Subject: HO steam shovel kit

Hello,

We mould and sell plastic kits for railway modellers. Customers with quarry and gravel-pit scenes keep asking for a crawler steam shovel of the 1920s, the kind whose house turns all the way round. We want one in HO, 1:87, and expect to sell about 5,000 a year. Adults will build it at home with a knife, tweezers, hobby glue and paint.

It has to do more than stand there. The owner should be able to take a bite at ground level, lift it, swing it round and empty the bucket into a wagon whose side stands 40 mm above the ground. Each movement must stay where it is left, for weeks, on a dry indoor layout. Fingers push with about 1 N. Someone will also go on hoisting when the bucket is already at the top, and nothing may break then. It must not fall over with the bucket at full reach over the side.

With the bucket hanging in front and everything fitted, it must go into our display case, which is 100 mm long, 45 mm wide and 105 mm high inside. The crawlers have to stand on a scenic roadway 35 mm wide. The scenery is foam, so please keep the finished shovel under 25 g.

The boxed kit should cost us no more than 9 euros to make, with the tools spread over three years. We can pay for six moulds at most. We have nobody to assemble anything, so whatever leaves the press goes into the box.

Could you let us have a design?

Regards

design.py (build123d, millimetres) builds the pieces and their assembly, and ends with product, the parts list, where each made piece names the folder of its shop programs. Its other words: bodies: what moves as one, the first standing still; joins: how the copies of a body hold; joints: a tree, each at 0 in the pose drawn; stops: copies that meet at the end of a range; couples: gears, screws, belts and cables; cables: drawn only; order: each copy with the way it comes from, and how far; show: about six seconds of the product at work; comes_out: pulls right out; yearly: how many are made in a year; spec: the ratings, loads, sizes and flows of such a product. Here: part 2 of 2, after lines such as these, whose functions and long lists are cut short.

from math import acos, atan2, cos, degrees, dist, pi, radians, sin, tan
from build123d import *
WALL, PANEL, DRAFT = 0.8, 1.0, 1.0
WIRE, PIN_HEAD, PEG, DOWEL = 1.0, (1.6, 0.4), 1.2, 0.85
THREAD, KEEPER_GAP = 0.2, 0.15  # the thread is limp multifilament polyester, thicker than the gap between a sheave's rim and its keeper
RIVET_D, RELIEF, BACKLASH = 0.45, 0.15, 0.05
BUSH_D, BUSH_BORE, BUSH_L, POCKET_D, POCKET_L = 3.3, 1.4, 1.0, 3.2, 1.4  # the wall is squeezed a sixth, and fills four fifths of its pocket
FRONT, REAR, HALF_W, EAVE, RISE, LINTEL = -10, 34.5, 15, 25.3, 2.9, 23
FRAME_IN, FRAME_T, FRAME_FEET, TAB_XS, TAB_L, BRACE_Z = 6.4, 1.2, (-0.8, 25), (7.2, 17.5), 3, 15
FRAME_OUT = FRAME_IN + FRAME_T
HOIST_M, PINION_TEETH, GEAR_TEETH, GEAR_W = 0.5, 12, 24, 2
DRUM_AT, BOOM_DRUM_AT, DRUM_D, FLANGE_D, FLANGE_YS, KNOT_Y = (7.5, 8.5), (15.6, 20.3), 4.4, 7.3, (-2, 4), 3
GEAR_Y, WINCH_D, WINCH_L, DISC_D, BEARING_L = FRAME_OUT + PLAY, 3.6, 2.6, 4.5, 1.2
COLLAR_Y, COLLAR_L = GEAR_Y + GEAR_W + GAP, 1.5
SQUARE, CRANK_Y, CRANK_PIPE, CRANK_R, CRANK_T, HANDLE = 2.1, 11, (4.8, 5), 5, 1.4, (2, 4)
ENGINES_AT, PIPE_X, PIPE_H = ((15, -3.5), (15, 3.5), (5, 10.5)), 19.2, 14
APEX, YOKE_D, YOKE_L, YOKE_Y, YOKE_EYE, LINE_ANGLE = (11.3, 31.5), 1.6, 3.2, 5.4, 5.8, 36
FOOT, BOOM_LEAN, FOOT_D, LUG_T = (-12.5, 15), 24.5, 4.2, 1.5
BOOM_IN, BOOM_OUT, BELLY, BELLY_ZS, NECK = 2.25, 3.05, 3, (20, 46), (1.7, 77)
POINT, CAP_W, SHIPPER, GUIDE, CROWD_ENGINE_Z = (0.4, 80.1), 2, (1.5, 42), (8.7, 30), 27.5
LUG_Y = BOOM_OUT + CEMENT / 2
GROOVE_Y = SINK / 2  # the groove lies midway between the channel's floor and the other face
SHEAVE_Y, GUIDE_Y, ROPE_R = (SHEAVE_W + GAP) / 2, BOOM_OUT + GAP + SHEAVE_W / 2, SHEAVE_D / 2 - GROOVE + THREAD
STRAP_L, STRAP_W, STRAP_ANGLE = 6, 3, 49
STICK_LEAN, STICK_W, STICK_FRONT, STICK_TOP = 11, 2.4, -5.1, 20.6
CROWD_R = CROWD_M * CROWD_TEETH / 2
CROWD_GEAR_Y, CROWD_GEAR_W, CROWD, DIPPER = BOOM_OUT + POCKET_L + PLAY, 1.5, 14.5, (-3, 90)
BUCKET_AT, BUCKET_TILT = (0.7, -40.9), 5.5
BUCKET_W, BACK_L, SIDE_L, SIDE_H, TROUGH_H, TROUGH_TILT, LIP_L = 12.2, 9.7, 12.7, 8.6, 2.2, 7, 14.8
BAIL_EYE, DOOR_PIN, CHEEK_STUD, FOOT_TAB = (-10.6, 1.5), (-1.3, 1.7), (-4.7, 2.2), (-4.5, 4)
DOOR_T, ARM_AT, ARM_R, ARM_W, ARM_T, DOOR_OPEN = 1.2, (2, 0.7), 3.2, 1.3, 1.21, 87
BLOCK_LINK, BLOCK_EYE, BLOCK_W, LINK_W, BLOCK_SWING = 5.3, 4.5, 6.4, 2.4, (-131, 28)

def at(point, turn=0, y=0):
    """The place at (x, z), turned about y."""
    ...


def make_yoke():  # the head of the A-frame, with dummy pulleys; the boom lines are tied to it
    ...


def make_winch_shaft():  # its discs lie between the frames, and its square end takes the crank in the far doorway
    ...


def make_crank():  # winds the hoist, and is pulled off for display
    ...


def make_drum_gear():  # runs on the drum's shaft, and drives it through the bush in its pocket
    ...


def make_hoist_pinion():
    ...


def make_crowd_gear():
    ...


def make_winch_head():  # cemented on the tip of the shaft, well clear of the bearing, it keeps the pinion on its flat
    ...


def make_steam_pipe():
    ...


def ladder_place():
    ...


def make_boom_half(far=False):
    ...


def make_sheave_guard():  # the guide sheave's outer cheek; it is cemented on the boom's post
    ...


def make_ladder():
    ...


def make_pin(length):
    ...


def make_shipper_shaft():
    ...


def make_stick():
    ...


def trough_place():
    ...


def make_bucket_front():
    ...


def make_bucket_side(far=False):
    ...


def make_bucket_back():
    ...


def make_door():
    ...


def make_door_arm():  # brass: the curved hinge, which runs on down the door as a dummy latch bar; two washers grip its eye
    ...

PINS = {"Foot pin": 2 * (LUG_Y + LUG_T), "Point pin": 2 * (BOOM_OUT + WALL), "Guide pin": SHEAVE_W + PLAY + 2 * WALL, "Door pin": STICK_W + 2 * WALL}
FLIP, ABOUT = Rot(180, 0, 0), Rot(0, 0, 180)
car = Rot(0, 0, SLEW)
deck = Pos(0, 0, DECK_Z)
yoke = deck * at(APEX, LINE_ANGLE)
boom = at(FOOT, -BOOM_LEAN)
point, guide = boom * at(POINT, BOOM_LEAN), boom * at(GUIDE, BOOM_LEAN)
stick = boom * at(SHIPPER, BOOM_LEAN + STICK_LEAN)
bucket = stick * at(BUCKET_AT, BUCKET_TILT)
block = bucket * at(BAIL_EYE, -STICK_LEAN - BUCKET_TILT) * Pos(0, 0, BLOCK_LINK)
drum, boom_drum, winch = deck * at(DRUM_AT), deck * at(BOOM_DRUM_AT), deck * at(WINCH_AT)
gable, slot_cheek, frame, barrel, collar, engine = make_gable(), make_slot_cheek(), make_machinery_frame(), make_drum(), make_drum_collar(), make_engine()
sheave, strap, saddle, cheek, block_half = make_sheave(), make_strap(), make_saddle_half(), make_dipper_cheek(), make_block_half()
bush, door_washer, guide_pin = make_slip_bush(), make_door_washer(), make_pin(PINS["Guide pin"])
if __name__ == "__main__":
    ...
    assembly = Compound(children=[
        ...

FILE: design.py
        *[deck * Pos(0, s * (FRAME_IN + FRAME_T / 2), 0) * frame for s in (-1, 1)],  # Machinery frame
        yoke * make_yoke(),  # Yoke-1
        *[place * barrel for place in (drum, boom_drum)],  # Drum
        drum * Pos(0, POCKET_L / 2 - GEAR_Y - GEAR_W, 0) * bush,  # Slip bush-1

        drum * Pos(0, -GEAR_Y, 0) * make_drum_gear(),  # Drum gear-1
        *[place * Pos(0, -COLLAR_Y, 0) * collar for place in (drum, boom_drum)],  # Drum collar
        winch * make_winch_shaft(),  # Winch shaft-1
        winch * Pos(0, POCKET_L / 2 - FRAME_OUT, 0) * bush,  # Slip bush-2
        winch * Pos(0, -GEAR_Y, 0) * make_hoist_pinion(),  # Hoist pinion-1
        winch * Pos(0, -GEAR_Y - GEAR_W, 0) * make_winch_head(),  # Winch head-1
        winch * Pos(0, CRANK_Y, 0) * make_crank(),  # Crank-1
        *[deck * Pos(*place) * ABOUT * engine for place in ENGINES_AT],  # Engine
        boom * at((BELLY, CROWD_ENGINE_Z), 90) * engine,  # Engine-4
        deck * Pos(PIPE_X, 0, 0) * make_steam_pipe(),  # Steam pipe-1
        boom * make_boom_half(),  # Left boom half-1
        boom * make_boom_half(far=True),  # Right boom half-1
        boom * ladder_place() * make_ladder(),  # Ladder-1
        *[place * sheave for place in (point * Pos(0, -SHEAVE_Y, 0), point * Pos(0, SHEAVE_Y, 0) * FLIP, guide * Pos(0, GUIDE_Y, 0) * FLIP, block)],  # Sheave
        *[point * Rot(0, STRAP_ANGLE, 0) * r * Pos(0, -BOOM_OUT, 0) * strap for r in (Rot(), FLIP)],  # Strap
        at(FOOT, y=-LUG_Y - LUG_T) * make_pin(PINS["Foot pin"]),  # Foot pin-1
        point * ABOUT * Pos(0, -BOOM_OUT - WALL, 0) * make_pin(PINS["Point pin"]),  # Point pin-1
        boom * at(GUIDE, y=BOOM_OUT) * make_sheave_guard(),  # Sheave guard-1
        guide * Pos(0, BOOM_IN + PINS["Guide pin"], 0) * ABOUT * guide_pin,  # Guide pin-1
        *[stick * r * saddle for r in (Rot(), FLIP)],  # Saddle half
        stick * make_shipper_shaft(),  # Shipper shaft-1
        stick * Pos(0, BOOM_OUT + POCKET_L / 2, 0) * bush,  # Slip bush-3
        stick * Pos(0, CROWD_GEAR_Y + CROWD_GEAR_W, 0) * make_crowd_gear(),  # Crowd gear-1
        stick * make_stick(),  # Stick-1
        *[bucket * Pos(0, s * (STICK_W + WALL) / 2, 0) * cheek for s in (-1, 1)],  # Dipper cheek
        bucket * make_bucket_back(),  # Bucket back-1
        bucket * Pos(0, WALL - BUCKET_W / 2, 0) * make_bucket_side(),  # Left bucket side-1
        bucket * Pos(0, BUCKET_W / 2 - WALL, 0) * make_bucket_side(far=True),  # Right bucket side-1
        bucket * trough_place() * make_bucket_front(),  # Bucket front-1
        bucket * make_door(),  # Door-1
        bucket * make_door_arm(),  # Door arm-1
        bucket * at(DOOR_PIN, y=-STICK_W / 2 - WALL) * make_pin(PINS["Door pin"]),  # Door pin-1
        *[bucket * at(DOOR_PIN, y=s * (STICK_W + ARM_T) / 4) * door_washer for s in (-1, 1)],  # Door washer
        *[block * r * block_half for r in (Rot(), ABOUT)],  # Block half
        *[block * Pos(0, -PINS["Guide pin"] / 2, z) * guide_pin for z in (0, -BLOCK_LINK)],  # Guide pin
    ])

COLOURS = {
    "#3a3a3a plastic": "Car body, Ring gear, Centre pin, Idler, Sprocket, Boiler, Water tank, Coal bunker, Machinery frame, Yoke, Drum, Drum gear, Winch shaft, Hoist pinion, Engine, Steam pipe, Sheave, Saddle half, Shipper shaft, Crowd gear, Block half, Crank",
    "#4e4e4e plastic": "Stack, Left boom half, Right boom half, Sheave guard, Strap, Stick, Dipper cheek, Bucket back, Left bucket side, Right bucket side, Bucket front, Door, Drum collar",
    "#626262 plastic": "Left track frame, Right track frame, Belt, Left wall, Right wall, Rear wall, Gable, Slot cheek, Seat",
    "#8c8c8c plastic": "Deck, Winch head",
    "#bcbcbc plastic": "Roof",
}
PIECES = {name: ("PS", finish) for finish, names in COLOURS.items() for name in names.split(", ")}
PIECES |= {name: ("brass C260", "blackened brass") for name in (*PINS, "Door arm")}
PIECES |= {"Ladder": ("nickel silver", "#4e4e4e paint"), "Levers": ("nickel silver", "nickel silver")}
PIECES |= {name: ("TPE", "black rubber") for name in ("Door washer", "Slip bush")}

UP, DOWN, NEAR, FAR = (0, 0, 1), (0, 0, -1), (0, -1, 0), (0, 1, 0)
FALLS, SPARE_TURNS = 3, 5  # the spare turns are cranked off the drum to dig below the crawlers
hanging, hoisted = [((stick * Rot(0, a, 0) * at(BUCKET_AT, BUCKET_TILT) * at(BAIL_EYE)).position - point.position).length for a in (0, DIPPER[1])]
DIPPER_A_TURN = DIPPER[1] * pi * (DRUM_D + THREAD) / (FALLS * (hanging - hoisted))
HOIST = DIPPER_A_TURN / 360 * PINION_TEETH / GEAR_TEETH
CROWD_TURN = degrees(CROWD / CROWD_R)


def spot(place, x=0, y=0, z=0):
    return (place * Pos(x, y, z)).position


def way(place, x=0, y=0, z=0):
    return spot(place, x, y, z) - place.position


def copies(names):
    return [name if name[-1].isdigit() else name + "-1" for name in names.split(", ")]


def glue(base, others):
    return [[copy, *copies(base), "glue"] for copy in copies(others)]


def put(names, direction, travel=15):
    return [{"put": [copy], "from": direction, "travel": travel} for copy in copies(names)]


def group(name, first, steps, direction, travel):
    return [{"group": name, "steps": [{"put": copies(first)}, *steps]}, {"put": ["@" + name], "from": direction, "travel": travel}]


def hinge(name, on, moves, place, **more):
    return {"name": name, "type": "hinge", "on": on, "moves": moves, "at": place.position, "axis": FAR, **more}


def thread(*points):
    return {"d": THREAD, "finish": "#303030 plastic", "through": [list(p) for p in points]}


def wrap(body, place, y, radius, *angles):
    """Points of the thread round a sheave or drum; angles rise from +x over the top."""
    return [(body, spot(place, radius * cos(radians(a)), y, radius * sin(radians(a)))) for a in angles]


hoist_line = [
    *[wrap("drum", drum, KNOT_Y - THREAD * a / 360, (DRUM_D + THREAD) / 2, 90 - a)[0] for a in range(0, 360 * SPARE_TURNS + 210, 30)],
    *wrap("house", drum, KNOT_Y - (SPARE_TURNS + 1) * THREAD, (DRUM_D + THREAD) / 2, 230),
    *wrap("house", guide, GUIDE_Y - GROOVE_Y, ROPE_R, 230, 200),
    *wrap("house", point, SHEAVE_Y - GROOVE_Y, ROPE_R, 25, 60, 90, 120, 150, 180),
    *wrap("block", block, GROOVE_Y, ROPE_R, 180, 210, 240, 270, 300, 330, 360),
    *wrap("house", point, GROOVE_Y - SHEAVE_Y, ROPE_R, 0, 30, 60, 90, 120, 150, 180),
    ("block", spot(block, z=BLOCK_EYE)),
]
strap_eye = point * Rot(0, STRAP_ANGLE, 0) * Pos(STRAP_L, 0, 0)
boom_lines = [  # one runs through the near strap's eye, one round the far strap's pulley
    [("house", p) for p in (spot(yoke, -YOKE_L, -YOKE_Y), spot(strap_eye, WIRE / 2, -BOOM_OUT - WALL - 4 * RELIEF), spot(strap_eye, WIRE / 2, THREAD - BOOM_OUT), spot(yoke, -YOKE_L, -BOOM_OUT))],
    [
        ("house", spot(yoke, -YOKE_EYE, YOKE_Y, FRAME_T / 2)),
        *wrap("house", strap_eye, BOOM_OUT + WALL + THREAD, (STRAP_W - THREAD) / 2, 90, 135, 180, 225, 270),
        ("house", spot(yoke, -YOKE_EYE, YOKE_Y, -FRAME_T / 2)),
    ],
]

BODIES = {
    "crawlers": "Car body, Ring gear, Left track frame, Left track frame-2, Right track frame, Right track frame-2, Belt, Belt-2, Idler, Idler-2, Sprocket, Sprocket-2",
    "house": "Deck, Centre pin, Left wall, Right wall, Rear wall, Gable, Gable-2, Slot cheek, Slot cheek-2, Roof, Boiler, Stack, Water tank, Coal bunker, "
    "Levers, Seat, Machinery frame, Machinery frame-2, Yoke, Drum-2, Drum collar-2, Engine, Engine-2, Engine-3, Engine-4, Steam pipe, "
    "Left boom half, Right boom half, Ladder, Strap, Strap-2, Foot pin, Point pin, Sheave guard, Guide pin, Slip bush-2, Slip bush-3",
    "winch": "Winch shaft, Hoist pinion, Winch head",
    "crank": "Crank",
    "drum": "Drum, Drum collar, Slip bush, Drum gear",  # the gear slips only when the hoist is overwound
    "saddle": "Saddle half, Saddle half-2",
    "shipper": "Shipper shaft, Crowd gear",
    "stick": "Stick, Dipper cheek, Dipper cheek-2, Bucket back, Left bucket side, Right bucket side, Bucket front, Door pin, Door washer, Door washer-2",
    "door": "Door, Door arm",
    "block": "Block half, Block half-2, Guide pin-2, Guide pin-3",
    **{f"sheave {n}": f"Sheave-{n}" for n in (1, 2, 3, 4)},
}

product = {
    "name": "Crawler steam shovel, HO scale model",
    "yearly": 5000,
    "pieces": {name: {"folder": name.lower().replace(" ", "_"), "material": material, "finish": finish} for name, (material, finish) in PIECES.items()},
    "bodies": {body: copies(names) for body, names in BODIES.items()},

    "joins": [  # solvent cement; cyanoacrylate on the metal pieces
        *glue("Car body", "Ring gear, Right track frame, Left track frame-2"),
        *glue("Right track frame", "Left track frame, Idler, Sprocket"),
        *glue("Left track frame-2", "Right track frame-2, Idler-2, Sprocket-2"),
        *glue("Belt", "Idler, Sprocket"),
        *glue("Belt-2", "Idler-2, Sprocket-2"),
        *glue("Deck", "Centre pin, Foot pin, Left boom half, Right boom half, Left wall, Right wall, Rear wall, Boiler, Water tank, Coal bunker, Levers, Seat"),
        *glue("Deck", "Machinery frame, Machinery frame-2, Engine, Engine-2, Engine-3, Steam pipe"),
        *glue("Left wall", "Gable, Rear wall, Roof"),
        *glue("Right wall", "Gable-2, Rear wall, Roof"),
        *glue("Roof", "Gable, Gable-2, Slot cheek, Slot cheek-2"),
        *glue("Boiler", "Stack"),
        *glue("Machinery frame", "Yoke, Drum-2"),
        *glue("Machinery frame-2", "Yoke, Drum-2"),
        *glue("Drum", "Drum collar"),
        *glue("Drum-2", "Drum collar-2"),
        *[["Slip bush-1", copy, "press"] for copy in copies("Drum, Drum gear")],
        ["Slip bush-2", "Machinery frame-1", "press"],
        ["Slip bush-3", "Right boom half-1", "press"],
        *glue("Winch head", "Winch shaft, Hoist pinion"),
        *glue("Left boom half", "Right boom half, Ladder, Strap, Engine-4"),
        *glue("Right boom half", "Strap-2, Sheave guard"),
        *glue("Sheave guard", "Guide pin"),
        *glue("Point pin", "Strap, Strap-2"),
        *glue("Saddle half", "Saddle half-2"),
        *glue("Shipper shaft", "Crowd gear"),
        *glue("Stick", "Dipper cheek, Dipper cheek-2, Bucket back"),
        *glue("Door pin", "Dipper cheek, Dipper cheek-2"),
        *glue("Left bucket side", "Bucket back, Bucket front"),
        *glue("Right bucket side", "Bucket back, Bucket front"),
        *glue("Door", "Door arm"),
        *glue("Block half", "Block half-2, Guide pin-2, Guide pin-3"),
    ],
    "joints": [  # the boom's heel holds it at its digging angle, so its lines carry nothing, and the belts are rigid
        hinge("swing", "crawlers", "house", deck, axis=UP),
        # The winch has no stops of its own: past the top the bush slips, and past the bottom the thread goes slack
        hinge("winch", "house", "winch", winch, range=[a / HOIST for a in DIPPER], holds_by=copies("Slip bush-2, Winch shaft")),
        {"name": "crank", "type": "slide", "on": "winch", "moves": "crank", "at": winch.position, "axis": FAR, "range": [0, HALF_W - CRANK_Y + 1], "comes_out": True},
        hinge("drum", "house", "drum", drum),
        hinge("dipper", "house", "saddle", stick, range=DIPPER),
        # The stick slides at any angle, but when it hangs low it runs out below the level of the crawlers
        # The wheel's angle is counted from the saddle; it is braked on the boom, so the rack rolls 2.8 mm round it in a full hoist
        hinge("crowd wheel", "saddle", "shipper", stick, range=[-CROWD_TURN, CROWD_TURN], after={"winch": 45 / HOIST}, holds_by=copies("Slip bush-3, Shipper shaft")),
        {"name": "crowd", "type": "slide", "on": "saddle", "moves": "stick", "at": stick.position, "axis": way(stick, z=1), "range": [-CROWD, CROWD]},
        hinge("door", "stick", "door", bucket * at(DOOR_PIN), range=[-DOOR_OPEN, 0], holds_by=copies("Door washer, Door arm")),
        hinge("block", "stick", "block", bucket * at(BAIL_EYE), range=BLOCK_SWING, holds_by="load"),
        *[hinge(f"sheave {n}", on, f"sheave {n}", place) for n, on, place in ((1, "house", point), (2, "house", point), (3, "house", guide), (4, "block", block))],
    ],
    "couples": [
        {"follows": "drum", "drive": "winch", "ratio": -PINION_TEETH / GEAR_TEETH, "between": copies("Drum gear, Hoist pinion")},
        {"follows": "dipper", "drive": "drum", "ratio": -DIPPER_A_TURN / 360, "between": copies("Block half, Drum"), "cable": True},  # the mean ratio at half crowd; crowding out also lifts the stick; the thread only lifts, and weight lowers
        {"follows": "crowd", "drive": "crowd wheel", "ratio": radians(CROWD_R), "between": copies("Stick, Shipper shaft")},
    ],
    "stops": [
        *[{"joint": "dipper", "at": a, "between": copies("Stick, Left boom half")} for a in DIPPER],
        *[{"joint": "crowd", "at": a, "between": copies("Stick, Saddle half")} for a in (-CROWD, CROWD)],
        {"joint": "door", "at": 0, "between": copies("Door, Bucket back")},
        {"joint": "door", "at": -DOOR_OPEN, "between": copies("Door arm, Stick")},
        *[{"joint": "block", "at": a, "between": copies("Block half, " + other)} for a, other in zip(BLOCK_SWING, ("Bucket front", "Stick"))],
    ],
    "cables": [thread(*line) for line in (hoist_line, *boom_lines)],
    "order": [  # the hoist thread is tied to its drum before the walls go up, and reeved last
        {"put": ["Deck-1"]},
        *put("Engine, Engine-2, Engine-3, Boiler, Steam pipe, Water tank, Coal bunker, Levers, Seat", UP, 35),
        *group("hoist", "Machinery frame-2", [
            *put("Drum, Drum-2, Winch shaft, Machinery frame", NEAR, 25),
            *put("Drum gear, Slip bush, Slip bush-2, Drum collar, Drum collar-2, Hoist pinion, Winch head", NEAR),
        ], UP, 35),
        *put("Rear wall, Left wall, Right wall, Gable, Gable-2, Roof, Slot cheek, Slot cheek-2, Stack, Yoke", UP, 35),
        *group("boom", "Right boom half", [
            *put("Strap-2, Point pin, Sheave-3, Sheave guard, Guide pin", FAR),
            *put("Sheave-2, Sheave, Engine-4, Saddle half-2, Shipper shaft, Stick, Saddle half, Left boom half, Strap, Ladder", NEAR),
            *put("Slip bush-3, Crowd gear, Dipper cheek-2, Block half-2", FAR),
            *put("Sheave-4, Block half, Guide pin-2, Guide pin-3, Door washer-2, Door arm, Door washer, Dipper cheek, Door pin", NEAR),
            *put("Bucket back", way(bucket, z=-1)),
            *put("Left bucket side", NEAR),
            *put("Right bucket side", FAR),
            *put("Bucket front", way(bucket, z=-1)),
            *put("Door", way(bucket, z=-1)),
        ], (-1, 0, 0), 20),
        *put("Foot pin", NEAR),
        *group("crawlers", "Car body", [
            *put("Right track frame, Idler, Belt, Sprocket, Left track frame", way(car, y=-1)),
            *put("Left track frame-2, Idler-2, Belt-2, Sprocket-2, Right track frame-2", way(car, y=1)),
            *put("Ring gear", UP),
        ], DOWN, 15),
        *put("Centre pin", DOWN),
        *put("Crank", FAR),
    ],
    "show": [
        {"move": {"winch": 45 / HOIST, "crowd wheel": 150, "block": -25}, "seconds": 1.2},
        {"move": {"winch": 85 / HOIST, "crowd wheel": 35, "block": -42}, "seconds": 1.2},
        {"move": {"swing": 80}, "seconds": 1.2},
        {"move": {"door": -75}, "seconds": 0.7},
        {"move": {"swing": 0, "winch": 45 / HOIST, "crowd wheel": 150, "block": -25}, "seconds": 1.2},
        {"move": {"winch": 0, "crowd wheel": 0, "door": 0, "block": 0}, "seconds": 1.2},
    ],
    "spec": {"size": [90, 40, 92], "grams": 18, "work": [
        {"drive": "crowd wheel", "by": "finger", "out": "crowd", "travel": 2 * CROWD, "newtons": 0.2},
        {"drive": "winch", "by": "finger", "out": "dipper", "travel": DIPPER[1] - DIPPER[0], "newtons": 1},
    ]},
}
